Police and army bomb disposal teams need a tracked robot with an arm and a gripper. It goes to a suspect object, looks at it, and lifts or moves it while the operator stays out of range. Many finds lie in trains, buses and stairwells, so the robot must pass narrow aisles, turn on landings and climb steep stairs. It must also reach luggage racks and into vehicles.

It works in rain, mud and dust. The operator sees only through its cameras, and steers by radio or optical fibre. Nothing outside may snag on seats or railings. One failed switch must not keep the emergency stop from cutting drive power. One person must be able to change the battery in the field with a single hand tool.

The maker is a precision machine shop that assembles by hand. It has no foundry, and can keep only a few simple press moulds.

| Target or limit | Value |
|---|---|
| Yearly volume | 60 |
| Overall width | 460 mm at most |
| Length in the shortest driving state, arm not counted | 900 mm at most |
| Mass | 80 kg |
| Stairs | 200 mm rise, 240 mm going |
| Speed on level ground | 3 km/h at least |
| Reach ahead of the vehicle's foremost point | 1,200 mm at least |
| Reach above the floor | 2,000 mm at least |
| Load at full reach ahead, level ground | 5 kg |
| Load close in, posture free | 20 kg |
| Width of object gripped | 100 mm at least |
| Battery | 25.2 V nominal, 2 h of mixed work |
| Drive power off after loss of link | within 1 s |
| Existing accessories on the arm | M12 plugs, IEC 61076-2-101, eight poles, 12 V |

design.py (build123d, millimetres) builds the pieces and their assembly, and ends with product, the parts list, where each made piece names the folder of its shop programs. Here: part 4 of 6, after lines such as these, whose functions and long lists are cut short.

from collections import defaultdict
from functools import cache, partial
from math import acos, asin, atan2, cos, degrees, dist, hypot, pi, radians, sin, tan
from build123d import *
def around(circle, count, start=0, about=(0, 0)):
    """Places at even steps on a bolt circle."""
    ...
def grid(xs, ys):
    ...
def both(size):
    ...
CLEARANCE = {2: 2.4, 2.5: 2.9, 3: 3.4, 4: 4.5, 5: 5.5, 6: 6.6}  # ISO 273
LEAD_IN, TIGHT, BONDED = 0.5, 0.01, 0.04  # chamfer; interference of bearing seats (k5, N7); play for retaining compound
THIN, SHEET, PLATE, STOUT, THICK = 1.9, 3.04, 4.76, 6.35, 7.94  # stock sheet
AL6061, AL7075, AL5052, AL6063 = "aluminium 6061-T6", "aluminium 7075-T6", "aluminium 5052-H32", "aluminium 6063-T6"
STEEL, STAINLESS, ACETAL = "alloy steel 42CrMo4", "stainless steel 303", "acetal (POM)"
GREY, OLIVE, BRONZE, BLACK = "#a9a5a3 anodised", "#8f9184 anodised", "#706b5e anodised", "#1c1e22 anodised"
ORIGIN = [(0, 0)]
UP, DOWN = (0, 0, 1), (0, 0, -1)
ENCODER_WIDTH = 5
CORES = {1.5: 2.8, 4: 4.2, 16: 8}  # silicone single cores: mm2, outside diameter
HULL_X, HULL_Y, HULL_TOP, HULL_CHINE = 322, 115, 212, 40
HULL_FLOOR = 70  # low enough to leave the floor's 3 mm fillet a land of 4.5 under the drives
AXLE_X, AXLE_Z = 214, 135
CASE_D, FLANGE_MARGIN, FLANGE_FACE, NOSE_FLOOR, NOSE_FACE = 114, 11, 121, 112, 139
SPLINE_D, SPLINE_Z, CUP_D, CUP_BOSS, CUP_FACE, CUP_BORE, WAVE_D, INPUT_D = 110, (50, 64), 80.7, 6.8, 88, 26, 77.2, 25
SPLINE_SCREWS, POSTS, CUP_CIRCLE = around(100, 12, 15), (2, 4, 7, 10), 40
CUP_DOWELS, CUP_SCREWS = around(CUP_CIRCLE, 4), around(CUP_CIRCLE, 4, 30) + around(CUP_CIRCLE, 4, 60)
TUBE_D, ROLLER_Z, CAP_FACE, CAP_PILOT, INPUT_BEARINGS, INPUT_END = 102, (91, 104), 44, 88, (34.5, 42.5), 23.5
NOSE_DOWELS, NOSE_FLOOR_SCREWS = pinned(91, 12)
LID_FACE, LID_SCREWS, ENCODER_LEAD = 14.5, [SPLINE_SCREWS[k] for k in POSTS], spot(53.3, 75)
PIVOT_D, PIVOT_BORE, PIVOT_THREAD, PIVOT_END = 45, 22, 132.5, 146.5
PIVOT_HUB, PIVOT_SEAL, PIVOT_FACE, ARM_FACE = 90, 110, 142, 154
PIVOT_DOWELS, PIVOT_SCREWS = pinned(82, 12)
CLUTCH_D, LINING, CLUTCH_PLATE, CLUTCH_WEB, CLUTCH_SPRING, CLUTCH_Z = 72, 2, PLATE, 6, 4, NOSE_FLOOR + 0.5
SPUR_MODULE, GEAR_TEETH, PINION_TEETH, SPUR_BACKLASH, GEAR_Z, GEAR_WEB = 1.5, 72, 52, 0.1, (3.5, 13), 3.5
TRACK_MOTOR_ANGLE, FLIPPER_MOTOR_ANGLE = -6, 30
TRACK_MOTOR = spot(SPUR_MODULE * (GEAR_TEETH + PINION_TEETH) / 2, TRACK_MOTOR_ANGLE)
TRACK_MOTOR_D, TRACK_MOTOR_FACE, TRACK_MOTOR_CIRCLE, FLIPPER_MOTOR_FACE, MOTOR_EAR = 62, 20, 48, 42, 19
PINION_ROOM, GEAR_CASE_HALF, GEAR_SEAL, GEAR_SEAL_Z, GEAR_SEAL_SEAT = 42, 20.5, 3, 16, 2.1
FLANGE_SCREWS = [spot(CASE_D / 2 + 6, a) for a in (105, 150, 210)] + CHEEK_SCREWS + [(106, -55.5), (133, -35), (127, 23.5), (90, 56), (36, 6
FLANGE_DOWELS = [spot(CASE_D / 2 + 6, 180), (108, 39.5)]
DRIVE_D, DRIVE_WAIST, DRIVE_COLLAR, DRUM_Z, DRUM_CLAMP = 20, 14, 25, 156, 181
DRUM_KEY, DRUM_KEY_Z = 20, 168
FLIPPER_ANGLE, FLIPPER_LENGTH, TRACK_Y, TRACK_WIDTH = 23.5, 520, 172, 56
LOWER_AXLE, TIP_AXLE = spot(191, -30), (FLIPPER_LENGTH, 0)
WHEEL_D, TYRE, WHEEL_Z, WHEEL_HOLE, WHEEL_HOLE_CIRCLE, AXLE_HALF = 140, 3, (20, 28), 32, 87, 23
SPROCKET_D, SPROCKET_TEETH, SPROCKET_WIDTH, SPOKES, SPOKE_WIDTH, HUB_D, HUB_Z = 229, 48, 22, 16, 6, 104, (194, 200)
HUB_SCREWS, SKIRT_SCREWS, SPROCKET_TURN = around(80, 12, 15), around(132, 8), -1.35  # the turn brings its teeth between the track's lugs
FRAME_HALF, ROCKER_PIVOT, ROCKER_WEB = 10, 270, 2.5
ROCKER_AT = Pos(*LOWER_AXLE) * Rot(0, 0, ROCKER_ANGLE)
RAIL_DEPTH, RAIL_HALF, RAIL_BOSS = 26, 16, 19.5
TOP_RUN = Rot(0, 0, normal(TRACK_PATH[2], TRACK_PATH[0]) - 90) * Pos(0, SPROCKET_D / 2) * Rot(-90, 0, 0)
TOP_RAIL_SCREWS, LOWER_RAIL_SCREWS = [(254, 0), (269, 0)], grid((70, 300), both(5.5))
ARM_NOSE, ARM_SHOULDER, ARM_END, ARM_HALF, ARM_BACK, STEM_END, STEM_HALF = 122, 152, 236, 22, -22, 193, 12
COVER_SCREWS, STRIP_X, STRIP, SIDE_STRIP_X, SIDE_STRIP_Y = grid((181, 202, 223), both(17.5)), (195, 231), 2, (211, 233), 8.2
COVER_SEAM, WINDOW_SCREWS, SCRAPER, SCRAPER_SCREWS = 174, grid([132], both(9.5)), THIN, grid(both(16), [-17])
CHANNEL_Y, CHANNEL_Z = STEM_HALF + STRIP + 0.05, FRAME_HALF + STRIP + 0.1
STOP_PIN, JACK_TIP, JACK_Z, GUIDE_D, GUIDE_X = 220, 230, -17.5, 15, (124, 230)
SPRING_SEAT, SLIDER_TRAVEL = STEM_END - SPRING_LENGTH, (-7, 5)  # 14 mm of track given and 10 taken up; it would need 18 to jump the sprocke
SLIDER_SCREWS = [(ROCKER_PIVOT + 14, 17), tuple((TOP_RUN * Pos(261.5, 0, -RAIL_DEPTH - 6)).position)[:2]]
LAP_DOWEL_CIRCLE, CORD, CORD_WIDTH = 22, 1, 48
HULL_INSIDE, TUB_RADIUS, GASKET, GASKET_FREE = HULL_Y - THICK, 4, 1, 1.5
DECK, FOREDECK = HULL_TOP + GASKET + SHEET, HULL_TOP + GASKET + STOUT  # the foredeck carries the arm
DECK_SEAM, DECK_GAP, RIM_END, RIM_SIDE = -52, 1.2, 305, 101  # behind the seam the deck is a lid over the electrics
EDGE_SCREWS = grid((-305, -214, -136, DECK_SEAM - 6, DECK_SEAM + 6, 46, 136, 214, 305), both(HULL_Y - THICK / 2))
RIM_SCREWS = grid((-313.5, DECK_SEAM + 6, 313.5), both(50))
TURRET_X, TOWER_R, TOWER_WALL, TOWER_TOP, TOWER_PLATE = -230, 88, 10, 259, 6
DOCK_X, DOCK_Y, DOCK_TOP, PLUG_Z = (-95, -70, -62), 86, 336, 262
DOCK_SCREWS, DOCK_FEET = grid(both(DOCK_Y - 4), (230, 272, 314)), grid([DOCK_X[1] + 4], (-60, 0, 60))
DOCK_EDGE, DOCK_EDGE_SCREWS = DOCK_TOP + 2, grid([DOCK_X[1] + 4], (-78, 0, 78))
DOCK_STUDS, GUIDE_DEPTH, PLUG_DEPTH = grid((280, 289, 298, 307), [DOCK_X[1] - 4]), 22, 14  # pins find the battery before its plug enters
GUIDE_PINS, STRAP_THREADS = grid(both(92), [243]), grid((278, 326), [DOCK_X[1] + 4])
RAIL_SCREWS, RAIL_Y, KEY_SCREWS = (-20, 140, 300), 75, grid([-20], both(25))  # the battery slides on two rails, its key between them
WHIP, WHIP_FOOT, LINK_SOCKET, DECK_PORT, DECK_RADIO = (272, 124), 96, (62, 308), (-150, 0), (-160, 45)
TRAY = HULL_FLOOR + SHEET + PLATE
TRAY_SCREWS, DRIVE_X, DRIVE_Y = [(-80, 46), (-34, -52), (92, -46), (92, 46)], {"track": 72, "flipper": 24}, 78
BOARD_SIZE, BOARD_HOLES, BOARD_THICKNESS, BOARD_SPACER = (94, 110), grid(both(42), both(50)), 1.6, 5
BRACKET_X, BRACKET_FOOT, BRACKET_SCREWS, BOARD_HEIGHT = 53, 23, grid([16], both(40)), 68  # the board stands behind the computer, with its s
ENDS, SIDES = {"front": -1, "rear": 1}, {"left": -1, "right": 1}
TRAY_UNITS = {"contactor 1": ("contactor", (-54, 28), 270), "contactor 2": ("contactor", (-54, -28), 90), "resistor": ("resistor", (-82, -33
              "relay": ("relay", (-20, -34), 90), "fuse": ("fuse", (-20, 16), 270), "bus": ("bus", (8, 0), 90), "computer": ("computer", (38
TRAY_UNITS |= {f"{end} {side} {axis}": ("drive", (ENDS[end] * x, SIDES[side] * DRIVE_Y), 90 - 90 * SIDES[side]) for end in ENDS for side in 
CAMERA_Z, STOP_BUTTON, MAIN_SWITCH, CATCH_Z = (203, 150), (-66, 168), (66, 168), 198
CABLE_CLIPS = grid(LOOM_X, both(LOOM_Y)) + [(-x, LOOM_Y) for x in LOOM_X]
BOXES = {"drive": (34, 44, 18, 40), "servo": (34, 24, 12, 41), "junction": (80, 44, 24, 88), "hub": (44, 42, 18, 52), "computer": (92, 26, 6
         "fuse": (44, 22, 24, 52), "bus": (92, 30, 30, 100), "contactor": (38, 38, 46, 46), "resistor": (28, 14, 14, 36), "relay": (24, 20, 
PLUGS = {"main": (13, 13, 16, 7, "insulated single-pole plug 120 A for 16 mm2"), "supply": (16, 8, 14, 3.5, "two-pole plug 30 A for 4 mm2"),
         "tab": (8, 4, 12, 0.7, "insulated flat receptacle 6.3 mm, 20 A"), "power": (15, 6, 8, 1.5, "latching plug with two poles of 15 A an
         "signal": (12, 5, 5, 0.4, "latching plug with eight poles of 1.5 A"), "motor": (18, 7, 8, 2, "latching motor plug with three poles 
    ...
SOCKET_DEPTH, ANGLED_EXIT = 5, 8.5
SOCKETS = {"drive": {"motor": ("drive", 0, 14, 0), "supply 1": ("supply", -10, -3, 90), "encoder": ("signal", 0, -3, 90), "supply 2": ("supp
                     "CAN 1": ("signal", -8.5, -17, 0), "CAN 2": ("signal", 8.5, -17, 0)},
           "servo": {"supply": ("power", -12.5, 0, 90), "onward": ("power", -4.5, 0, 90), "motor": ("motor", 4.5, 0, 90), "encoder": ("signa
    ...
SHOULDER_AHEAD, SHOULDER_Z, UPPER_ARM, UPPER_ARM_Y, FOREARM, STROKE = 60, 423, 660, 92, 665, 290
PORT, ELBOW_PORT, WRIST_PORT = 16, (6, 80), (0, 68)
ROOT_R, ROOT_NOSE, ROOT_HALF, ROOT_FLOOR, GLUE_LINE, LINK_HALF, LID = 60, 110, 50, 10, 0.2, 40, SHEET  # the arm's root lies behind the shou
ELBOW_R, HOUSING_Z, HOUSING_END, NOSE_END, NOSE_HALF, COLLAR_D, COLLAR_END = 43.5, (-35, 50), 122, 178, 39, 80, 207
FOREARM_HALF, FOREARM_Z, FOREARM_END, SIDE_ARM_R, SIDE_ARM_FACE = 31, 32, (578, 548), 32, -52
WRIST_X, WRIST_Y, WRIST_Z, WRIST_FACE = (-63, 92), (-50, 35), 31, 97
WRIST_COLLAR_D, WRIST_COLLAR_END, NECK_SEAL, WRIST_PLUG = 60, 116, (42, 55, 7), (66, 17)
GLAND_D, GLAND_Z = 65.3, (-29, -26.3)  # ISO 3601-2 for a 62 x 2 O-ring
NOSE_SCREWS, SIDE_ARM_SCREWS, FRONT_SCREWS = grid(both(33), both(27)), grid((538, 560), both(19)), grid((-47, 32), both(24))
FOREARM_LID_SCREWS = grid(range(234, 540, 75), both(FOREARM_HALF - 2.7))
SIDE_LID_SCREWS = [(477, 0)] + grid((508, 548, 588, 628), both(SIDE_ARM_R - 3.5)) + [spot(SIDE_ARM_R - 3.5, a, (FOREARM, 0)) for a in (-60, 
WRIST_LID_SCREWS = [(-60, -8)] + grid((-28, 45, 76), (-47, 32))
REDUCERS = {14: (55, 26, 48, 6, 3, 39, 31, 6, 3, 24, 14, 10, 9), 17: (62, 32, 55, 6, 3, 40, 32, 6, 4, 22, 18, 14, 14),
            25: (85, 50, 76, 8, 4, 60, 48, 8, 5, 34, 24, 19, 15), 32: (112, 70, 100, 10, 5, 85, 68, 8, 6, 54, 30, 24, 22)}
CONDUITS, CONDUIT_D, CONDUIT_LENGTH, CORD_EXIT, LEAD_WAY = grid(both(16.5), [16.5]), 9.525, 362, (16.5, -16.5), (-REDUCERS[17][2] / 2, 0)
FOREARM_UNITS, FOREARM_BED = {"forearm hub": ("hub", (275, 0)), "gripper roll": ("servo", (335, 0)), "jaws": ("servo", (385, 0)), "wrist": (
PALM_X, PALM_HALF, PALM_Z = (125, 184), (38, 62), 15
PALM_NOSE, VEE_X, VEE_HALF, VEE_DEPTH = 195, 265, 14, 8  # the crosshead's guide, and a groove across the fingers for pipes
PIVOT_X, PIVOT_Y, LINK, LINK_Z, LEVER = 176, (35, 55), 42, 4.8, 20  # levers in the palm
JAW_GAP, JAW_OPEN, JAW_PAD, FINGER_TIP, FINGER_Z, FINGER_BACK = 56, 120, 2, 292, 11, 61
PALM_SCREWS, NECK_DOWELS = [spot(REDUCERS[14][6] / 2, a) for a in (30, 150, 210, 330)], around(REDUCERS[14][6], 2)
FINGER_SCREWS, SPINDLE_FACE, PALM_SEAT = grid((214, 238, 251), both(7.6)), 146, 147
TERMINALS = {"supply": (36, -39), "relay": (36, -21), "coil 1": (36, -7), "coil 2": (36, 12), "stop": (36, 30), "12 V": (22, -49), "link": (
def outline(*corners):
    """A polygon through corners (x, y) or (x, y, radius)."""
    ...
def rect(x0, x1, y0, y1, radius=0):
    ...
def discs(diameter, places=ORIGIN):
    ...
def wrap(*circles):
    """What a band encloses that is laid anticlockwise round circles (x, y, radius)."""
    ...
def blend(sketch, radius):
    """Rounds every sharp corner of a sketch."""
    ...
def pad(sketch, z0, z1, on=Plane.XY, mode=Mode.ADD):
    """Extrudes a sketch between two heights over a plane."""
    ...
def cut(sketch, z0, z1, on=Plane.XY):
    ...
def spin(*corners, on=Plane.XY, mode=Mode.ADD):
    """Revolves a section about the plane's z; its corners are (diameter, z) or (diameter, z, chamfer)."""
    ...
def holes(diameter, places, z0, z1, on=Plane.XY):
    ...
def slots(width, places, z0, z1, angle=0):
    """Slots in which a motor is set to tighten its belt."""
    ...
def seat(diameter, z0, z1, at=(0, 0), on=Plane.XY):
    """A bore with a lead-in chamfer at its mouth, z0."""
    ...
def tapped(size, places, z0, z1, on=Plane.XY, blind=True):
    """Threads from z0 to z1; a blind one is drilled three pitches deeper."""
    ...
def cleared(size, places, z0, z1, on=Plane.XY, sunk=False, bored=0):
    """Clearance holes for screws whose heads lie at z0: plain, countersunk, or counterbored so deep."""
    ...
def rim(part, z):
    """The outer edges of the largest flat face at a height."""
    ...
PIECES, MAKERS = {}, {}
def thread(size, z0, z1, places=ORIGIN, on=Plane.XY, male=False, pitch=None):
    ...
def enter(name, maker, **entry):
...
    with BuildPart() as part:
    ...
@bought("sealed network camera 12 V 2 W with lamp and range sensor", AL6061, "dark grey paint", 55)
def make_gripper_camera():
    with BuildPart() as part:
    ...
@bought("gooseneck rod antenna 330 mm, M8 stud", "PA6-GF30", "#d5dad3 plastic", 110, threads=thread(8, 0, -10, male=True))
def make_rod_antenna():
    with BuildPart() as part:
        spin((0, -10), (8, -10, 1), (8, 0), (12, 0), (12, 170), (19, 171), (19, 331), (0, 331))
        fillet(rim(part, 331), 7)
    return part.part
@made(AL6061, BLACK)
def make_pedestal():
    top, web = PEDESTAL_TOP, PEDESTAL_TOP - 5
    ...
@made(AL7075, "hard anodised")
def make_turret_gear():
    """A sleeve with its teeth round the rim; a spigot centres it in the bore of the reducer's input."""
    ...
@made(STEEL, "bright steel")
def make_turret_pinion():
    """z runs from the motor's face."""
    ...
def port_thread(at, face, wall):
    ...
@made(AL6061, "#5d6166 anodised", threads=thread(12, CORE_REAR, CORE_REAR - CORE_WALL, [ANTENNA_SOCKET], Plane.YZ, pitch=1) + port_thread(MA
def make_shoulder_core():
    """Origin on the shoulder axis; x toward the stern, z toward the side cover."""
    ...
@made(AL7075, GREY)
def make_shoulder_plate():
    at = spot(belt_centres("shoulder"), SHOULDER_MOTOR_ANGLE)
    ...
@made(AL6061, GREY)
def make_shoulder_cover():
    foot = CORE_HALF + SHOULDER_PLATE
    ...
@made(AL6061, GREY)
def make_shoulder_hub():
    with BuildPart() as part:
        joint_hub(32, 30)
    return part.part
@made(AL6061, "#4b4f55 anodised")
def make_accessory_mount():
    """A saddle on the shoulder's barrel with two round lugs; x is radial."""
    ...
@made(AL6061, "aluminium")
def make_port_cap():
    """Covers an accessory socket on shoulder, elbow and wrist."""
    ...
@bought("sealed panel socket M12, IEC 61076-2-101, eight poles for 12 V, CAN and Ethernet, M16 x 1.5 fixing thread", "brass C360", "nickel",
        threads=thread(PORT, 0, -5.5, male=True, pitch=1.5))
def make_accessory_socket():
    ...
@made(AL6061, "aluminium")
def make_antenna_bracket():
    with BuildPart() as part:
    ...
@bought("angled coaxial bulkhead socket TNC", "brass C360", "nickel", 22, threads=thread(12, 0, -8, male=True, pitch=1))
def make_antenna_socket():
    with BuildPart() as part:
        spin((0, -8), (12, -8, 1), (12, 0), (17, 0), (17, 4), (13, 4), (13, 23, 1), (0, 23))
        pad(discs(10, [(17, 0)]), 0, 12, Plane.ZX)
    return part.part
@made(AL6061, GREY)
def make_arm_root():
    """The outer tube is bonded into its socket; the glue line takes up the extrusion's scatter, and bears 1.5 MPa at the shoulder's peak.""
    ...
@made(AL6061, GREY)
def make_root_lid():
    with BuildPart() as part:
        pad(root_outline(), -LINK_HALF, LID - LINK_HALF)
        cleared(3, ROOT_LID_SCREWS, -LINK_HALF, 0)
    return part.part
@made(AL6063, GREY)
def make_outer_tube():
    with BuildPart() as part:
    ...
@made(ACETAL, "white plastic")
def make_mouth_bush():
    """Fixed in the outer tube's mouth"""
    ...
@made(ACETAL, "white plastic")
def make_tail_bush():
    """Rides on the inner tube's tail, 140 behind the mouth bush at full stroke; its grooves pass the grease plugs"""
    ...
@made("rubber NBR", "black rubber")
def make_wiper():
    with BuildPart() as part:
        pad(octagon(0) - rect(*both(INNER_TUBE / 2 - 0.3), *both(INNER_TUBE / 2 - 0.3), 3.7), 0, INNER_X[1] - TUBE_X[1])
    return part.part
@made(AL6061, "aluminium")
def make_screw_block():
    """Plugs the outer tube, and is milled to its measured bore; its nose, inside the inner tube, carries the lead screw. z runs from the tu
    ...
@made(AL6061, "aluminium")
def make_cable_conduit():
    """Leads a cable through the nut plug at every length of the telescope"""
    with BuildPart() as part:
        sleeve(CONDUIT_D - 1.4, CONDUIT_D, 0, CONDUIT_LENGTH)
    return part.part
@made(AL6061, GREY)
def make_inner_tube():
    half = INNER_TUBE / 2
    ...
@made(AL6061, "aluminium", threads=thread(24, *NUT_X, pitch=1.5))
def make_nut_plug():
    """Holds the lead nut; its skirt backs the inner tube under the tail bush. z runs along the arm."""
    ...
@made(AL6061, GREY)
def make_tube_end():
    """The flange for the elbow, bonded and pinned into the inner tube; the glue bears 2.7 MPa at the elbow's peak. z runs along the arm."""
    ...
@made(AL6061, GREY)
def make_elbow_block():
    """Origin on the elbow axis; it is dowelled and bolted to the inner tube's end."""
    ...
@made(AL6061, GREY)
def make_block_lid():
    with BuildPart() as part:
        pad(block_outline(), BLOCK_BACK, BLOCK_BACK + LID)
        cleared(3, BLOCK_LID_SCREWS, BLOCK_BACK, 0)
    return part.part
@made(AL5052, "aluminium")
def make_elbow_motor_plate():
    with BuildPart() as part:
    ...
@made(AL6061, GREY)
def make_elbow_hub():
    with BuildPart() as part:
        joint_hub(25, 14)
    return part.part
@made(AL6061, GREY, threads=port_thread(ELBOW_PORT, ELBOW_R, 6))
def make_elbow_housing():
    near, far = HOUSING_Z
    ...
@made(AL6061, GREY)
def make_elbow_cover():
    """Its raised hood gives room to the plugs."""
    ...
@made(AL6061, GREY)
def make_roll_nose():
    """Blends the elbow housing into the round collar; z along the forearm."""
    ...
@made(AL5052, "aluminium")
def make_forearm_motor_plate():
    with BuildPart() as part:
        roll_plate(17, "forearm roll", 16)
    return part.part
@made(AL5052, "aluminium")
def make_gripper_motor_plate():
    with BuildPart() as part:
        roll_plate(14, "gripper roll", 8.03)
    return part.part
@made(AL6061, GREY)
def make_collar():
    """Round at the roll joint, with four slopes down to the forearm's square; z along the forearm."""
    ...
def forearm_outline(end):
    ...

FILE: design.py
@made(AL6061, GREY)
def make_forearm():
    """A milled shell, open toward +z, deeper where the wrist motor lies."""
    (near, far), top, at = FOREARM_END, FOREARM_Z - THIN, (FOREARM - belt_centres("wrist"), 0)
    with BuildPart() as part:
        pad(blend(forearm_outline(near + 5), 4), -FOREARM_Z, top)
        fillet(rim(part, -FOREARM_Z), 3)
        cut(outline((near, -FOREARM_Z), (near + 9, -FOREARM_Z), (near + 9, FOREARM_Z), (far, FOREARM_Z), (near, -20, 12)), -40, 40, Plane.XZ)
        cut(blend(rect(COLLAR_END + 8, 530, *both(FOREARM_HALF - 2.5), 6) - discs(6, FOREARM_LID_SCREWS[:-2]), 6), 8 - FOREARM_Z, top)
        for x0, x1 in ((COLLAR_END + 8, FOREARM_BED[0]), (FOREARM_BED[1], 530)):
            cut(rect(x0, x1, *both(FOREARM_HALF - 6), 6), 2.5 - FOREARM_Z, top)
        cut(wrap((520, 0, 8), (538, 0, 8)), -FOREARM_Z, top)
        seat(48, -FOREARM_Z, 0, at)
        holes(22, ORIGIN, COLLAR_END, COLLAR_END + 8, Plane.YZ)
        cleared(4, output_screws(17), COLLAR_END, COLLAR_END + 8, Plane.YZ)
        dowel_holes(17, COLLAR_END, COLLAR_END + 8, Plane.YZ)
        tapped(4, SIDE_ARM_SCREWS, -FOREARM_Z, 9 - FOREARM_Z)
        tapped(2.5, FOREARM_LID_SCREWS, top, top - 5)
        tapped(3, [hole for unit in FOREARM_UNITS.values() for hole in ears(*unit)], 8 - FOREARM_Z, 3.5 - FOREARM_Z)
    return part.part


@made(AL5052, GREY)
def make_forearm_lid():
    with BuildPart() as part:
        pad(blend(forearm_outline(FOREARM_END[1]), 4), 0, THIN)
        cleared(2.5, FOREARM_LID_SCREWS, THIN, 0)
    return part.part


def side_arm_outline():
    return wrap((FOREARM - belt_centres("wrist"), 0, SIDE_ARM_R), (FOREARM, 0, SIDE_ARM_R))


def wrist_screws():
    return [(FOREARM + x, y) for x, y in housing_screws(17)]


def cable_slot(width):
    return wrap((537, 0, width / 2), (549, 0, width / 2))


@bought("ribbed oval rubber cable bush 14 x 26 x 4", "rubber", "black rubber", 0.3)
def make_slot_bush():
    with BuildPart() as part:
        pad(cable_slot(14.3) - cable_slot(12.2), 0, 4)
    return part.part

@made(AL7075, GREY)
def make_side_arm():
    """Carries the wrist beside the forearm's end, and houses its belt."""
    floor, at = -FOREARM_Z - 4, (FOREARM - belt_centres("wrist"), 0)
    with BuildPart() as part:
        pad(side_arm_outline(), SIDE_ARM_FACE, -FOREARM_Z)
        cut(wrap((*at, SIDE_ARM_R - 7.5), (FOREARM, 0, SIDE_ARM_R - 8.5)), SIDE_ARM_FACE, floor)
        slots(14.1, [at], floor, -FOREARM_Z)
        holes(22, [(FOREARM, 0)], floor, -FOREARM_Z)
        holes(5.5, [(FOREARM + LEAD_WAY[0], 0)], floor, -FOREARM_Z)
        cut(cable_slot(14), floor, -FOREARM_Z)
        slots(CLEARANCE[3], motor_screws(45, at, 180), floor, -FOREARM_Z)
        cleared(4, SIDE_ARM_SCREWS, floor, -FOREARM_Z, sunk=True)
        cleared(3, wrist_screws(), SIDE_ARM_FACE, -FOREARM_Z, bored=floor - SIDE_ARM_FACE)
        holes(2.98, [(FOREARM + x, y) for x, y in housing_dowels(17)], -FOREARM_Z, -FOREARM_Z - 8)
        tapped(2.5, SIDE_LID_SCREWS, SIDE_ARM_FACE, SIDE_ARM_FACE + 5.5)
    return part.part


@made(AL6061, GREY)
def make_side_lid():
    with BuildPart() as part:
        pad(side_arm_outline(), SIDE_ARM_FACE - LID, SIDE_ARM_FACE)
        cleared(2.5, SIDE_LID_SCREWS, SIDE_ARM_FACE - LID, SIDE_ARM_FACE, sunk=True)
    return part.part


# ======== Wrist: origin on the pitch axis
def wrist_outline(inset=0, past=0):
    (rear, front), (low, high) = WRIST_X, WRIST_Y
    return outline((rear + inset, low + inset, 28 - inset), (front + past, low + inset), (front + past, high - inset), (rear + inset, high - inset, 28 - inset))


@made(AL6061, GREY, threads=port_thread(WRIST_PORT, WRIST_Y[1], 6))
def make_wrist_housing():
    with BuildPart() as part:
        pad(wrist_outline(), -WRIST_Z, WRIST_Z)
        fillet([e for e in rim(part, -WRIST_Z) if e.center().X < WRIST_X[1] - 1], 3)
        cut(wrist_outline(6, 1), 7 - WRIST_Z, WRIST_Z)
        cut(rect(36, WRIST_X[1] + 20, WRIST_Y[0] + 6, WRIST_Y[1] - 6, 10), 2.2 - WRIST_Z, WRIST_Z)
        seat(REDUCERS[17][0] + 0.3, -WRIST_Z, WRIST_Z)
        holes(GLAND_D, ORIGIN, GLAND_Z[0], WRIST_Z)
        lead_in = Pos(GLAND_D / 2, 7 - WRIST_Z) * outline((-LEAD_IN, 0), (LEAD_IN, 0), (-LEAD_IN, -2 * LEAD_IN))
        revolve(Rot(0, 0, 135) * (Plane.XZ * lead_in), Axis.Z, 270, mode=Mode.SUBTRACT)  # round the rest, the bore runs on up the wall
        tapped(2.5, WRIST_LID_SCREWS, WRIST_Z, WRIST_Z - 5.5)
        tapped(2.5, [WRIST_PLUG], -WRIST_Z, 2.2 - WRIST_Z, blind=False)
        tapped(3, FRONT_SCREWS, WRIST_X[1], WRIST_X[1] - 6, Plane.YZ)
        holes(PORT, [WRIST_PORT], WRIST_Y[1] - 6, WRIST_Y[1], Plane.ZX)
        tapped(3, around(44, 2, 0, WRIST_PORT), WRIST_Y[1], WRIST_Y[1] - 6, Plane.ZX, blind=False)
    return part.part


@made(AL6061, "aluminium")
def make_wrist_sleeve():
    """Bonded over the pitch reducer: its foot closes the O-ring's groove, and its head centres the encoder clear of the reducer's face."""
    bore, top = REDUCERS[17][0], 1.5 + ENCODER_WIDTH
    with BuildPart() as part:
        spin((bore, GLAND_Z[1], 0.3), (GLAND_D - 0.3, GLAND_Z[1]), (GLAND_D - 0.3, top), (bore, top, 0.3), (bore, 1.5), (bore - 3, 1.5), (bore - 3, 0), (bore, 0))
    return part.part


def make_wrist_o_ring():
    with BuildPart() as part:
        Torus(REDUCERS[17][0] / 2 + 1, 1)
    return part.part


enter("Wrist O-ring", make_wrist_o_ring, bought="ORING 62x2", finish="black rubber")


@bought("oval rubber cable grommet 8.4 x 15 x 14", "rubber", "black rubber", 0.5)
def make_wrist_grommet():
    with BuildPart() as part:
        pad(rect(-4.2, 4.2, 9, WRIST_Z - 7, 2) - rect(-3.6, 3.6, 10, WRIST_Z - 8, 1.5), 7, 21, Plane.YZ)
    return part.part


@made(AL6061, GREY)
def make_wrist_lid():
    """Its boss is piloted, dowelled and bolted to the pitch reducer, and lets the cable out sideways."""
    with BuildPart() as part:
        pad(wrist_outline(), WRIST_Z, WRIST_Z + LID)
        chamfer(rim(part, WRIST_Z + LID), LEAD_IN)
        spin((0, 0), (21.96, 0, LEAD_IN), (21.96, 2), (40, 2, LEAD_IN), (40, WRIST_Z), (0, WRIST_Z))
        holes(18, ORIGIN, 0, WRIST_Z - 4)
        cut(rect(0, 30, -4.2, 4.2), 0, WRIST_Z - 7)
        dowel_holes(17, 2, 12, tight=True)
        cleared(4, output_screws(17), WRIST_Z + LID, 2, sunk=True)
        cleared(2.5, WRIST_LID_SCREWS, WRIST_Z + LID, WRIST_Z)
    return part.part


@made(AL6061, GREY)
def make_wrist_front():
    """Carries the roll reducer; its collar holds the lip seal that runs on the gripper's neck."""
    _, seal, width = NECK_SEAL
    with BuildPart() as part:
        pad(rect(*WRIST_Y, -WRIST_Z, WRIST_Z + LID, 3), WRIST_X[1], WRIST_FACE)
        pad(discs(WRIST_COLLAR_D), WRIST_FACE, WRIST_COLLAR_END)
        chamfer(rim(part, WRIST_COLLAR_END), LEAD_IN)
        seat(seal, WRIST_COLLAR_END, WRIST_COLLAR_END - width)
        holes(seal - 1.2, ORIGIN, WRIST_FACE, WRIST_COLLAR_END)
        holes(40, ORIGIN, WRIST_X[1], WRIST_FACE)
        cleared(3, around(REDUCERS[14][2], 6), WRIST_FACE, WRIST_X[1])
        cleared(3, FRONT_SCREWS, WRIST_FACE, WRIST_X[1])
    return part.part


# ======== Gripper
@made(AL6061, "aluminium")
def make_gripper_neck():
    """Hard anodised; its taper leads the seal's lip on."""
    with BuildPart() as part:
        spin((20, 92), (23.96, 92, LEAD_IN), (23.96, 94), (39, 94), (39, WRIST_FACE + 2), (NECK_SEAL[0], WRIST_FACE + 7),
             (NECK_SEAL[0], PALM_X[0], LEAD_IN), (22.1, PALM_X[0], LEAD_IN), (22.1, 96), (20, 96))
        cleared(3, PALM_SCREWS, PALM_X[0], 94)
        holes(2.98, NECK_DOWELS, 94, 102)
        cut(wrap((0, -8, 2.5), (0, -12, 2.5)), 96, PALM_X[0])  # for the camera's lead
    return part.part


@made(AL7075, GREY)
def make_palm():
    (rear, front), (narrow, wide) = PALM_X, PALM_HALF
    half = [(rear - 8, narrow - 4), (168, wide, 10), (front, wide, 7), (front, 30, 4), (PALM_NOSE, 30, 3.5)]
    with BuildPart() as part:
        pad(outline(*half, *((x, -y, *r) for x, y, *r in half[::-1])), -PALM_Z, PALM_Z)
        for z in both(PALM_Z):
            chamfer(rim(part, z), 3)
        cut(rect(rear - 9, rear, -wide, wide), -PALM_Z, PALM_Z)
        cut(rect(162, PALM_NOSE + 1, -wide - 1, wide + 1), -LINK_Z - 0.1, LINK_Z + 0.1)
        cut(rect(-26.1, 26.1, -9.1, 9.1, 4), SPINDLE_FACE + 5, PALM_NOSE, Plane.YZ)
        seat(22.1, rear, SPINDLE_FACE, on=Plane.YZ)
        holes(9, ORIGIN, SPINDLE_FACE, SPINDLE_FACE + 5, Plane.YZ)
        cut(rect(-2.5, 2.5, -PALM_Z, 0), rear, rear + 11.5, Plane.YZ)  # for the camera's lead
        cleared(2.5, around(16, 2), SPINDLE_FACE + 5, SPINDLE_FACE, Plane.YZ)
        cleared(3, PALM_SCREWS, PALM_NOSE, rear, Plane.YZ, bored=PALM_NOSE - PALM_SEAT)
        holes(3.98, grid([PIVOT_X], PIVOT_Y + tuple(-y for y in PIVOT_Y)), -PALM_Z, PALM_Z)
        tapped(3, grid([141], both(19.5)), -PALM_Z, 5.5 - PALM_Z)
    return part.part


@made(STEEL, "blackened steel", threads=thread(12, -6, 6, on=Plane.YZ, pitch=1))
def make_crosshead():
    """Its forks take the pins of the crank links."""
    with BuildPart() as part:
        pad(rect(-26, 26, -9, 9, 4), -6, 6, Plane.YZ)
        chamfer(part.edges().filter_by(Plane.YZ), LEAD_IN)
        holes(12, ORIGIN, -6, 6, Plane.YZ)
        for side in both(1):
            cut(rect(side * 8.5, side * 40, -LINK_Z - 0.2, LINK_Z + 0.2, 1.6), -6, 6, Plane.YZ)
            cut(wrap((0, side * 14.5, 2.03), (0, side * 40, 2.03)), -9, 9)
    return part.part


@made(AL7075, "aluminium")
def make_crank_link():
    with BuildPart() as part:
        pad(blend(wrap((0, 0, 5), (LINK, 0, 5)) + wrap((0, 0, 5), (0, -LEVER, 4.2)), 4), -LINK_Z, LINK_Z)
        holes(4.03, [(0, 0), (LINK, 0)], -LINK_Z, LINK_Z)
        holes(3.98, [(0, -LEVER)], -LINK_Z, LINK_Z)
    return part.part


@made(AL7075, "aluminium")
def make_guide_link():
    with BuildPart() as part:
        pad(wrap((0, 0, 4.5), (LINK, 0, 4.5)), -LINK_Z, LINK_Z)
        holes(4.03, [(0, 0), (LINK, 0)], -LINK_Z, LINK_Z)
    return part.part


def jaw_line(y):
    """Corners of the groove in a gripping face that lies at y."""
    return [(VEE_X - VEE_HALF, y, 2), (VEE_X, y + VEE_DEPTH, 4), (VEE_X + VEE_HALF, y, 2)]


@made(AL7075, GREY)
def make_finger():
    face, pins = JAW_GAP / 2 + JAW_PAD, PIVOT_X + LINK
    with BuildPart() as part:
        pad(outline((pins - 8, face, 3), *jaw_line(face), (FINGER_TIP, face), (FINGER_TIP, face + 7, 3), (257, FINGER_BACK, 6), (pins - 8, FINGER_BACK, 1)), -FINGER_Z, FINGER_Z)
        cut(rect(pins - 9, pins + 8, 0, 70), -LINK_Z - 0.1, LINK_Z + 0.1)
        holes(3.98, grid([pins], PIVOT_Y), -FINGER_Z, FINGER_Z)
        tapped(2.5, [(z, x) for x, z in FINGER_SCREWS], FINGER_BACK, FINGER_BACK - 5, Plane.ZX)
    return part.part


@made(AL5052, BLACK)
def make_finger_plate():
    with BuildPart() as part:
        pad(rect(210, 255, -FINGER_Z, FINGER_Z, 2) - rect(200, 222, -LINK_Z - 0.2, LINK_Z + 0.2, 1), 0, THIN)
        cleared(2.5, FINGER_SCREWS, THIN, 0)
    return part.part


@made("rubber NBR", "#2a2d33 rubber")
def make_jaw_pad():
    heel, face, back = PIVOT_X + LINK + 9, JAW_GAP / 2, JAW_GAP / 2 + JAW_PAD
    with BuildPart() as part:
        pad(outline((heel, face), *jaw_line(face), (FINGER_TIP, face), (FINGER_TIP, back), *jaw_line(back)[::-1], (heel, back)), -FINGER_Z, FINGER_Z)
    return part.part


# ======== Putting it together
PLACES, BODIES, UNITS, PORTS = defaultdict(list), defaultdict(list, hull=[]), {}, {}
JOINS, JOINTS, COUPLES, DRIVES, STOPS, LOOPS, SPRINGS, CABLES = ([] for _ in range(8))
HERE, OVER = Location(), Rot(180, 0, 0)
ALONG_X, ALONG_Y = Plane.YZ.location, Plane.ZX.location

def copies(name):
    return [place * MAKERS[name]() for place in PLACES[name]]


class Bench:
    """A group of the assembly: its pieces are placed in one frame, in the order in which they go in."""

    def __init__(self, name, frame, body, steps=None):
        self.name, self.frame, self.body, self.steps = name, frame, body, [] if steps is None else steps

    def view(self, place=HERE, body=None):
        """The same group, seen from another frame or for another body."""
        return Bench(self.name, self.frame * place, body or self.body, self.steps)

    def point(self, *xyz):
        return [round(v, 4) for v in (self.frame * Pos(*xyz)).position]

    def way(self, xyz):
        return [round(v, 6) for v in (self.frame * Pos(*xyz)).position - self.frame.position]

    def place(self, piece, at=HERE, body=None, **joins):
        PLACES[piece].append(self.frame * at)
        copy = f"{piece}-{len(PLACES[piece])}"
        BODIES[body or self.body].append(copy)
        JOINS.extend([copy, other, kind] for kind, other in joins.items())
        return copy

    def step(self, names, come=UP, travel=150, **more):
        self.steps.append({"put": list(names), "from": self.way(come), "travel": travel, **more})
        return names

    def put(self, piece, at=HERE, come=UP, travel=150, body=None, **joins):
        return self.step([self.place(piece, at, body, **joins)], come, travel)[0]

    def unit(self, pieces, bodies, at=HERE, come=UP, travel=150, **seats):
        """A bought unit, each part on its body and joined to its seat. It goes in whole, even where a part comes with its seat"""
        joins = [{kind: copy[k] for kind, copy in seats.items() if copy[k]} for k in range(len(pieces))]
        return self.step([self.place(p, at, b, **j) for p, b, j in zip(pieces, bodies, joins)], come, travel)

    def screws(self, head, size, length, places, z, come=UP, body=None, travel=None, grade=""):
        turn = HERE if come == UP else OVER
        names = [self.place(screw(head, size, length, grade), Pos(x, y, z) * turn, body) for x, y in places]
        return self.step(names, come, travel or length + 10)

    def dowels(self, diameter, length, places, z, pressed_in, come=UP, body=None):
        return self.step([self.place(dowel(diameter, length), Pos(x, y, z), body, press=pressed_in) for x, y in places], come, length + 40)

    def diamond_pins(self, diameter, length, head, places, z, pressed_in, come=UP, centred_at=(0, 0)):
        """Their heads stand out of the face at z, each with its relief toward what centres the joint."""
        turns = [Rot(0, 0, degrees(atan2(y - centred_at[1], x - centred_at[0]))) * (HERE if come == UP else OVER) for x, y in places]
        return self.step([self.place(diamond_pin(diameter, length, head), Pos(*at, z) * turn, press=pressed_in) for at, turn in zip(places, turns)], come, length + 40)

    def then(self, *moves):
        """The last step's way out goes on with more straight moves."""
        last = self.steps[-1]
        travel = last.pop("travel")
        last["path"] = [[travel * v for v in last.pop("from")], *map(list, moves)]

    def add(self, group, come=UP, travel=250):
        self.steps.append({"group": group.name, "steps": group.steps})
        self.step(["@" + group.name], come, travel)

    def joint(self, moves, on, at=(0, 0, 0), axis=UP, kind="hinge", name=None, **more):
        JOINTS.append({"name": name or moves, "type": kind, "on": on, "moves": moves, "at": self.point(*at), "axis": self.way(axis), **more})

    def via(self, *corners):
        """Corners of a cable's way."""
        return [(self.body, Vector(self.point(*xyz))) for xyz in corners]


def couple(follows, driver, between, **how):
    COUPLES.append({"follows": follows, "drive": driver, "between": list(between), **how})


def drive(joint, motor, rated, peak, speed, brake=True):
    DRIVES.append({"joint": joint, "by": list(motor[:2]), "rated": rated, "peak": peak, "speed": speed, "brake": brake})


def cable(diameter, corners, colour="black"):
    """A cable along corners (body, point), each rounded to a radius of 3.1 diameters."""
    ways = [(b[1] - a[1]).normalized() for a, b in zip(corners, corners[1:])]
    through = [(*corners[0], ways[0])]
    for (body, point), before, after in zip(corners[1:], ways, ways[1:]):
        reach = 3.1 * diameter * tan(radians(before.get_angle(after)) / 2)
        through += [(body, point - before * reach, before), (body, point + after * reach, after)]
    through.append((*corners[-1], ways[-1]))
    kept = through[:1] + [b for a, b in zip(through, through[1:]) if (b[1] - a[1]).dot(b[2]) > 0.3]
    CABLES.append({"d": diameter, "finish": f"{colour} rubber", "through": [[body, list(point), list(way)] for body, point, way in kept]})


def loom(corners, across, *cores):
    """Cables side by side along one way; each is (diameter, colour, offset along across, offset square to it)."""
    ways = [(b[1] - a[1]).normalized() for a, b in zip(corners, corners[1:])]
    for diameter, colour, u, v in cores:
        shift, shifted = Vector(across) * u + ways[0].cross(Vector(across)) * v, []
        for (body, point), before, after in zip(corners, ways[:1] + ways, ways + ways[-1:]):
            mitre = shift - before * (shift.dot(after) / (1 + before.dot(after)))
            shifted.append((body, point + mitre))
            shift = mitre - after * mitre.dot(after)
        cable(diameter, shifted, colour)


def poles(section, v=0):
    """The red and the black core of a supply, by their section in mm2."""
    return [(CORES[section], colour, side * CORES[section] / 2, v) for side, colour in zip(both(1), ("red", "black"))]


def build_corner(name, frame, hand):
    """The gear case of one flipper and its track. hand is 1 where the middle of the hull lies toward +x of the frame."""
    flipper, sprocket, pinion, fast = (f"{name} {part}" for part in ("flipper", "sprocket", "pinion", "flipper input"))
    bench, handed = Bench(f"{name} corner", frame, "hull"), "" if hand > 0 else " mirrored"
    flip = lambda places: [(hand * x, y) for x, y in places]
    pivot = bench.view(Rot(0, 0, -hand * FLIPPER_ANGLE), flipper)
    tube = bench.put("Gear tube")
    bench.dowels(5, 14, NOSE_DOWELS, ROLLER_Z[1] - 7, tube)
    shaft = pivot.place("Pivot shaft")
    bench.unit(crossed_roller(50), ("hull", flipper), Pos(0, 0, ROLLER_Z[0]), press=(tube, shaft))
    bench.step([shaft], DOWN)
    housing = bench.put("Corner housing" + handed)
    bench.screws("Sunk", 5, 16, NOSE_FLOOR_SCREWS, NOSE_FLOOR, travel=60)
    bench.dowels(5, 12, flip(FLANGE_DOWELS), FLANGE_FACE - 12, housing)

    pivot.put("Seal sleeve", glue=shaft)
    bench.put(lip_seal(55, 68, 7), Pos(0, 0, NOSE_FLOOR) * OVER, press=housing)
    web = CLUTCH_Z + CLUTCH_PLATE + LINING
    top = web + CLUTCH_WEB + LINING + CLUTCH_PLATE + CLUTCH_SPRING
    pivot.put("Clutch plate", Pos(0, 0, CLUTCH_Z))
    pivot.put("Clutch lining", Pos(0, 0, web - LINING))
    hub = pivot.put("Pivot hub")
    pivot.put("Clutch lining", Pos(0, 0, web + CLUTCH_WEB))
    pivot.put("Clutch plate", Pos(0, 0, web + CLUTCH_WEB + LINING))
    pivot.put("Clutch disc spring", Pos(0, 0, top) * OVER)
    pivot.put(lock_nut(PIVOT_D, 65, 10), Pos(0, 0, top + 10) * OVER)  # stands out of the hub, and is set again with the flipper off
    pivot.dowels(5, 14, PIVOT_DOWELS, PIVOT_FACE - 7, hub)
    bench.unit(encoder(PIVOT_HUB, PIVOT_SEAL), ("hull", flipper), Pos(0, 0, NOSE_FLOOR + 1.5), glue=(housing, hub))
    bench.put(lip_seal(PIVOT_HUB, PIVOT_SEAL, 8), Pos(0, 0, NOSE_FACE) * OVER, press=housing)

    # At 15 kN each, the screws hold 360 N m on degreased faces; the pins alone would bear the clutch's 250 at 160 MPa
    pivot.diamond_pins(6, 14, 6.5, CUP_DOWELS, CUP_FACE, shaft, DOWN)
    cup = pivot.put("Flexspline", come=DOWN)
    pivot.screws("Cap", 6, 14, CUP_SCREWS, CUP_FACE - CUP_BOSS, DOWN, travel=60, grade="12.9")
    bench.put("Circular spline", come=DOWN)
    cap = Bench(f"{name} gear cap", frame * Rot(0, 0, 90 + hand * (FLIPPER_MOTOR_ANGLE - 90)), "hull")
    # One bearing is pressed up to the shaft's collar first, and goes into the cap by its outer ring; the other follows by both rings, with the shaft's end on the anvil
    spindle = Bench(f"{name} input shaft", cap.frame, fast)
    cap_copy, input_shaft = cap.put("Gear cap"), spindle.put("Input shaft")
    spindle.unit(bearing("6805"), ("hull", fast), Pos(0, 0, INPUT_BEARINGS[1]), DOWN, press=(cap_copy, input_shaft))
    cap.add(spindle)
    cap.unit(bearing("6805"), ("hull", fast), Pos(0, 0, INPUT_BEARINGS[0]), DOWN, press=(cap_copy, input_shaft))
    wave = cap.put("Wave generator", body=fast, glue=input_shaft)
    cap.put("Pulley shim", Pos(0, 0, INPUT_BEARINGS[0] - 0.5), DOWN, body=fast)
    engine = fit_motor(cap.view(Pos(belt_centres("flipper"), 0, FLIPPER_MOTOR_FACE) * OVER), flipper, 36, 4, "Button")
    bench.add(cap, DOWN)
    bench.screws("Cap", 5, 30, flip(place for place in SPLINE_SCREWS if place not in LID_SCREWS), CAP_FACE, DOWN, travel=60)
    bench.steps += fit_belt(cap.view(Pos(0, 0, INPUT_END)), flipper, INPUT_D, 36, (input_shaft, engine[1]), kind="flipper")

    cover = Bench(f"{name} lid", frame, "hull")
    lid, axle = cover.put("Corner lid" + handed), flip([TRACK_MOTOR])[0]
    mesh = degrees(atan2(axle[1], axle[0]))
    pinion_at = Pos(*axle) * Rot(0, 0, mesh + (180 - hand * SPROCKET_TURN * GEAR_TEETH) / PINION_TEETH)
    motor = cover.step([cover.place("Track motor", Pos(*axle, TRACK_MOTOR_FACE) * OVER),
                        cover.place("Track motor shaft", pinion_at * Pos(0, 0, TRACK_MOTOR_FACE) * OVER, pinion)])
    cover.screws("Sunk", 5, 14, around(TRACK_MOTOR_CIRCLE, 4, 45, axle), LID_FACE, DOWN)
    bench.add(cover, DOWN)
    bench.screws("Cap", 5, 50, flip(LID_SCREWS), LID_FACE + 7.5, DOWN, travel=80)

    live = bench.view(Rot(0, 0, mesh + hand * SPROCKET_TURN), sprocket)
    axle_shaft = live.place("Drive shaft")
    bench.unit(bearing("6804"), ("hull", sprocket), Pos(0, 0, LID_FACE), DOWN, press=(lid, axle_shaft))
    bench.unit(bearing("6804"), (flipper, sprocket), Pos(0, 0, PIVOT_END - 7), press=(shaft, axle_shaft))
    live.step([axle_shaft], UP, 200)
    live.put("Gear shim", Pos(0, 0, LID_FACE - 0.5), DOWN, 40)
    live.put(key(6, DRUM_KEY), Pos(DRIVE_D / 2 - 3.5, 0, DRUM_KEY_Z) * Rot(0, 90, 0), (1, 0, 0), 20, press=axle_shaft)
    gear = live.put("Drive gear", HERE, DOWN, glue=axle_shaft)
    live.put("Circlip", Pos(0, 0, GEAR_Z[0] - 1.2), DOWN)
    pinion_copy = bench.put("Drive pinion", pinion_at, DOWN, body=pinion, glue=motor[1])

    bench.joint(flipper, "hull", (0, 0, ROLLER_Z[0]), (0, 0, -hand), range=[-90 - FLIPPER_ANGLE, 90 - FLIPPER_ANGLE])
    bench.joint(fast, "hull", (0, 0, CAP_FACE), (0, 0, -hand))
    bench.joint(sprocket, "hull", (0, 0, PIVOT_END))
    bench.joint(pinion, "hull", (*axle, TRACK_MOTOR_FACE))
    couple(fast, flipper, (wave, cup), ratio=-160, unit=True)
    couple(pinion, sprocket, (pinion_copy, gear), ratio=-GEAR_TEETH / PINION_TEETH)
    drive(sprocket, motor, 30, 60, 480)
    drive(flipper, engine, 180, 250, 15)  # 1.05 N m by 1.9 by 160 at 63 % gives 200; the clutch sets the peak
    return bench, live.frame


def build_flipper(robot, name, frame, out, shaft_frame):
    """Frame, wheels, sprocket and track of one corner. out is 1 where the frame's z points away from the hull."""
    flipper, sprocket, slide = (f"{name} {part}" for part in ("flipper", "sprocket", "tensioner"))
    outward, inward = (HERE, OVER)[::out]
    bogie = Bench(f"{name} bogie", frame, slide)
    beam = bogie.view(ROCKER_AT)
    rocker, hubs = beam.put("Rocker"), []
    under = beam.view(Pos(0, -WHEEL_D / 2) * Rot(90, 0, 0))
    under.put("Lower rail")
    under.screws("Cap", 4, 20, LOWER_RAIL_SCREWS, -14, travel=40)
    for x, y in LOWER_RAIL_SCREWS:
        under.put("Nut M4", Pos(x, y, -RAIL_DEPTH - 4) * OVER, DOWN, 6)
        under.then(under.way((0, 5 * y, 0)))

    def fit_wheel(hub, label):
        shod = Bench(f"{hub.body} {label}", hub.frame, hub.body)
        tyre = shod.put("Tyre", glue=shod.put("Wheel"))
        hub.add(shod)
        hub.screws("Button", 6, 12, ORIGIN, WHEEL_Z[1] - 1.5)  # locked with compound; it carries only the bearings' drag
        return tyre

    for body, centre, phase in ((f"{name} lower wheel", LOWER_AXLE, 48), (f"{name} tip wheel", TIP_AXLE, 25)):
        hub = bogie.view(Pos(*centre) * Rot(0, 0, phase), body)
        axle = hub.place("Wheel axle")
        hub.unit(bearing("6001"), (slide, body), OVER * Pos(0, 0, 2), DOWN, press=(rocker, axle))
        hub.step([axle])
        hub.unit(bearing("6001"), (slide, body), Pos(0, 0, 2), press=(rocker, axle))
        fit_wheel(hub.view(inward), "inner")
        hubs.append(hub)
    slider = bogie.put("Slider")
    bogie.dowels(5, 16, around(LAP_DOWEL_CIRCLE, 4, 45, (ROCKER_PIVOT, 0)), -8, slider)
    bogie.screws("Button", 4, 8, SLIDER_SCREWS, FRAME_HALF)
    bogie.screws("Button", 4, 8, SLIDER_SCREWS[1:], -FRAME_HALF, DOWN)
    bogie.put("Spring guide", ALONG_X, (-1, 0, 0), press=slider)
    bogie.put("Pivot pin", Pos(ROCKER_PIVOT, 0), DOWN)
    bogie.put("Pivot cap", Pos(ROCKER_PIVOT, 0, FRAME_HALF))
    bogie.screws("Sunk", 5, 14, [(ROCKER_PIVOT, 0)], FRAME_HALF + 5)

    side = Bench(name, frame * outward, flipper, robot.steps)
    fitted = Bench(f"{name} arm", side.frame, flipper)
    arm = fitted.put("Flipper arm")
    fitted.put("Guide bush", Pos(SPRING_SEAT - 12, 0) * ALONG_X, (1, 0, 0), press=arm)
    fitted.step([fitted.place("Slide strip", turn, glue=arm) for turn in (HERE, OVER)])
    fitted.put(lip_seal(DRIVE_COLLAR, 35, 7), Pos(0, 0, ARM_FACE - TRACK_Y) * OVER, press=arm)
    lid = Bench(f"{name} spring cover", side.frame, flipper)
    for bench, carrier in ((fitted.view(OVER), arm), (lid, lid.put("Spring cover", Pos(0, 0, CHANNEL_Z)))):
        bench.step([bench.place("Side strip", Pos(0, y), glue=carrier) for y in both(SIDE_STRIP_Y)], DOWN)
    spring = fitted.put("Tension spring", Pos(SPRING_SEAT, 0) * ALONG_X, body=slide)
    fitted.add(lid)
    fitted.screws("Button", 3, 8, COVER_SCREWS, CHANNEL_Z + SHEET)
    fitted.put("Window plate", Pos(0, 0, CHANNEL_Z))
    fitted.screws("Cap", 2, 6, WINDOW_SCREWS, CHANNEL_Z + SHEET)
    fitted.view(ALONG_X).put("Scraper", Pos(0, 0, ARM_END))
    fitted.view(ALONG_X).screws("Button", 2.5, 6, SCRAPER_SCREWS, ARM_END + SCRAPER)
    fitted.put(set_screw(5, 20), Pos(JACK_TIP + 20, 0, JACK_Z) * ALONG_X, (1, 0, 0))  # screwed in against the stop pin, it jacks the slider back for a change of track
    side.add(fitted)
    side.screws("Cap", 5, 20, PIVOT_SCREWS, ARM_FACE - TRACK_Y)
    side.add(bogie, (1, 0, 0))
    pin = side.put(dowel(8, 30), Pos(STOP_PIN, 0, ARM_BACK + 0.5), DOWN, 32, slide, press=slider)  # while a clamp holds the spring in
    top = robot.view(frame * TOP_RUN, slide)
    live = Bench(name, shaft_frame, sprocket, robot.steps)
    live.put("Hub drum")
    live.screws("Button", 3, 4, SKIRT_SCREWS, 166)
    toothed = live.put("Sprocket")
    live.screws("Button", 4, 12, HUB_SCREWS, HUB_Z[1])
    live.put("Hub cap")
    top.put("Top rail")
    top.screws("Cap", 5, 25, TOP_RAIL_SCREWS, -12, travel=45)

    band = Bench(f"{name} track", frame, flipper)
    cord = band.put("Track cord")
    pins = band.step([band.place("Track pin", place * Pos(0, 0, -TRACK_WIDTH / 2 - 2)) for place in track_stations(0.5)])
    track = band.place("Track")
    band.steps.append({"put": [track], "in_place": "poured"})  # pressed and vulcanised round cord and pins
    JOINS.extend([track, copy, "overmould"] for copy in (cord, *pins))
    # With the slider jacked back and the outer wheels off, the slack track is laid round the sprocket, over the ribs, and onto the inner wheels
    side.add(band, travel=100)

    side.joint(slide, flipper, (STOP_PIN, 0, 0), (1, 0, 0), "slide", range=list(SLIDER_TRAVEL))  # a new track holds it at 0, and it follows as that stretches
    STOPS.extend({"joint": slide, "at": at, "between": [pin, arm]} for at in SLIDER_TRAVEL)
    SPRINGS.append({"copy": spring, "from": [flipper, side.point(SPRING_SEAT, 0, 0)], "to": [slide, side.point(STEM_END, 0, 0)]})
    for hub in hubs:
        tyre = fit_wheel(robot.view(hub.frame * outward, hub.body), "outer")
        hub.joint(hub.body, slide, axis=(0, 0, out))
        couple(hub.body, sprocket, (tyre, toothed), belt=track)


def fit_box(bench, name, kind, at):
    seat_on, foot = bench.view(at), foot_height(kind)
    come = DOWN if foot else UP
    UNITS[name] = kind, seat_on, seat_on.put(UNIT_PIECES[kind], come=come)
    seat_on.screws("Cap", 3, 6, ears(kind), foot or 2, come)


def plug_in(bench, name, spare=(), angled=(), travel=20):
    """Pushes a plug into each socket of a unit but the spare ones, and notes where its lead leaves it."""
    kind, seat_on, copy = UNITS[name]
    top, plugs = Bench(bench.name, seat_on.frame * Pos(0, 0, BOXES[kind][2]), seat_on.body, bench.steps), []
    for socket, (mate, x, y, turn) in SOCKETS[kind].items():
        if socket not in spare:
            at, (length, _, height) = Pos(x, y) * Rot(0, 0, turn), PLUGS[mate][:3]
            plugs.append(top.place(plug(f"angled {mate}" if socket in angled else mate), at, press=copy))
            PORTS[name, socket] = top.view(at * (Pos(-length / 2, 0, ANGLED_EXIT) * Rot(0, -90, 0) if socket in angled else Pos(0, 0, height)))
    top.step(plugs, travel=travel)


def drive_sockets(end, side):
    """The numbers of a hull drive's paired sockets: the one toward the middle of the hull, and the one away from it."""
    return (1, 2)[::ENDS[end] * SIDES[side]]


def build_hull(robot):
    tub, sides = robot.put("Hull tub"), []
    for turn in (0, 180):
        flank = robot.view(Rot(0, 0, turn) * Plane.XZ.offset(HULL_INSIDE).location)
        sides.append(flank.put("Hull side", weld=tub))  # TIG fillets of 3 mm inside, all round
    frame = robot.put("Hull rim", Pos(0, 0, HULL_TOP - PLATE))
    JOINS.extend([frame, wall, "weld"] for wall in (tub, *sides))
    robot.put("Catch nut", Pos(HULL_X - SHEET, 0, CATCH_Z) * ALONG_X * OVER, (-1, 0, 0), 40, press=tub)
    robot.put("Cable clip", Pos(DECK_SEAM + 3, STOP_BUTTON[0], HULL_TOP - PLATE) * OVER, DOWN, 20, glue=frame)  # under the rim's crossbar
    robot.then((40, 0, 0), (0, 0, 200))
    for turn, z in zip((180, 0), CAMERA_Z):
        end = robot.view(Rot(0, 0, turn) * Pos(HULL_X, 0, z) * ALONG_X)
        end.put("Drive camera")
        end.screws("Cap", 4, 10, grid(both(24), [-8]), -SHEET, DOWN, travel=60)
    for piece, turn, (y, z) in (("Stop button", 0, STOP_BUTTON), ("Stop button", 180, STOP_BUTTON), ("Main switch", 0, MAIN_SWITCH)):
        end = robot.view(Pos(0, y, z) * Rot(0, 0, turn) * Pos(HULL_X, 0) * ALONG_X)
        end.put(piece)
        end.put("Switch nut", Pos(0, 0, -SHEET - 6), DOWN, 60)

    tray = Bench("tray", Pos(0, 0, TRAY), "hull")
    tray.put("Tray", Pos(0, 0, -PLATE))
    for name, (kind, at, turn) in TRAY_UNITS.items():
        fit_box(tray, name, kind, Pos(*at) * Rot(0, 0, turn))
    bracket = tray.view(Pos(BRACKET_X, 0))
    bracket.put("Board bracket")
    bracket.screws("Cap", 3, 6, BRACKET_SCREWS, SHEET)
    stack = bracket.view(Plane((SHEET, 0, BOARD_HEIGHT), UP, (1, 0, 0)).location)
    stack.step([stack.place("Board spacer", Pos(x, y)) for x, y in BOARD_HOLES])
    stack.put("Power board", Pos(0, 0, BOARD_SPACER))
    stack.screws("Cap", 3, 10, BOARD_HOLES, BOARD_SPACER + BOARD_THICKNESS)
    PORTS.update({("board", name): stack.view(Pos(*at, BOARD_SPACER + BOARD_THICKNESS)) for name, at in TERMINALS.items()})
    robot.add(tray, travel=10)
    robot.then((80, 0, 0), (0, 0, 200))
    robot.screws("Button", 4, 8, TRAY_SCREWS, HULL_FLOOR, DOWN)
    return tub


def fit_gear_case(robot, end, frame, hand):
    """Lowered into the hull beside an axle's first corner, and pushed over its gears."""
    case = Bench(f"{end} gear case", frame * Rot(0, 90 - 90 * hand, 0), "hull")
    shell = case.put("Gear case")
    for side, come in zip(both(1), (DOWN, UP)):
        case.put("Gear case seal", Pos(0, 0, side * (GEAR_SEAL_Z + GEAR_SEAL / 2)), come, 20, glue=shell)
    robot.view(frame).add(case, DOWN, 24)
    robot.then((0, 0, 200))


def build_running_gear(robot, tub):
    corners = []
    for end, x in ENDS.items():
        for side, y in SIDES.items():
            name, hand = f"{end} {side}", x * y
            frame = Plane((x * AXLE_X, 0, AXLE_Z), (-y, 0, 0), (0, y, 0)).location
            for u, v in CABLE_CLIPS:
                if u * x > 0 and v * y > 0:
                    robot.put("Cable clip", Pos(u, v, HULL_FLOOR + SHEET), (0, y, 0), 20, glue=tub)
                    robot.then((0, 0, 200))
            unit, shaft_frame = build_corner(name, frame, hand)
            robot.view(frame).add(unit)
            robot.view(frame).screws("Button", 5, 12, [(hand * u, v) for u, v in FLANGE_SCREWS], FLANGE_FACE)
            if side == "left":
                fit_gear_case(robot, end, frame, hand)
            tip = (x * cos(radians(FLIPPER_ANGLE)), 0, sin(radians(FLIPPER_ANGLE)))
            corners.append((name, Plane((x * AXLE_X, y * TRACK_Y, AXLE_Z), tip, (0, -x, 0)).location, -hand, shaft_frame))
    spare = {f"{end} {side} flipper": [f"supply {drive_sockets(end, side)[0]}"] for end in ENDS for side in SIDES}
    for name, (kind, (x, _), _) in TRAY_UNITS.items():  # the last plug of each side's CAN line holds its end resistor
        plug_in(robot, name, spare.get(name, ()), travel=100 - BOXES[kind][2])
        robot.then((10 - x, 0, 0), (0, 0, 100))
    for corner in corners:
        build_flipper(robot, *corner)


def build_deck(robot):
    dock = Bench("dock", ALONG_X, "hull")
    plate = dock.put("Dock plate")
    for at in GUIDE_PINS:
        dock.put("Guide pin", Pos(*at), press=plate)
    dock.view(ALONG_Y).screws("Cap", 3, 4, DOCK_EDGE_SCREWS, DOCK_EDGE)
    dock.put("Battery socket", Pos(0, PLUG_Z, DOCK_X[1]), DOWN)
    dock.screws("Cap", 3, 10, grid(both(26), [PLUG_Z]), DOCK_X[1] - 4, DOWN)
    box = Bench("dock box", ALONG_X, "hull")
    box.put("Dock box")
    box.put("Link socket", Pos(*LINK_SOCKET, DOCK_X[0]) * OVER, DOWN)
    box.put("Link socket nut", Pos(*LINK_SOCKET, DOCK_X[0] + 2.5))
    for side, come in zip(both(1), (DOWN, UP)):
        box.view(ALONG_X).screws("Button", 3, 4, DOCK_STUDS, side * DOCK_Y, come)
    dock.add(box, DOWN)
    dock.screws("Cap", 3, 14, DOCK_SCREWS, DOCK_X[2])

    deck = Bench("deck", HERE, "hull")
    deck.put("Deck", Pos(0, 0, DECK - SHEET))
    deck.put(grommet(36, STOUT), Pos(*DECK_PORT, DECK - SHEET))
    fit_box(deck, "deck radio", "radio", Pos(*DECK_RADIO, FOREDECK))
    plug_in(deck, "deck radio")
    deck.put("Tower", Pos(TURRET_X, 0))
    deck.screws("Button", 5, 16, tower_screws(), DECK - SHEET, DOWN)
    deck.add(dock)
    deck.screws("Button", 4, 14, DOCK_FEET, DECK - SHEET, DOWN)
    lid = Bench("service lid", HERE, "hull")
    lid.put("Service lid", Pos(0, 0, DECK - SHEET))
    lid.step([lid.place("Battery rail", Pos(0, y)) for y in both(RAIL_Y)])
    lid.screws("Button", 3, 10, grid(RAIL_SCREWS, both(RAIL_Y)), DECK - SHEET, DOWN)
    lid.put("Whip bracket", Pos(WHIP[0], 0) * ALONG_X)
    lid.screws("Button", 4, 8, whip_screws(), DECK - SHEET, DOWN)
    robot.put("Deck gasket", Pos(0, 0, HULL_TOP + (GASKET - GASKET_FREE) / 2))
    robot.step([robot.place("Gasket stop", Pos(*at, HULL_TOP)) for at in EDGE_SCREWS + RIM_SCREWS])
    robot.add(deck)
    robot.add(lid, travel=12)
    robot.then((40, 0, 0), (0, 0, 200))
    for places, fore, aft in ((EDGE_SCREWS, 14, 10), (RIM_SCREWS, 12, 8)):
        robot.screws("Button", 4, fore, [at for at in places if at[0] < DECK_SEAM], FOREDECK)
        robot.screws("Button", 4, aft, [at for at in places if at[0] > DECK_SEAM], DECK)
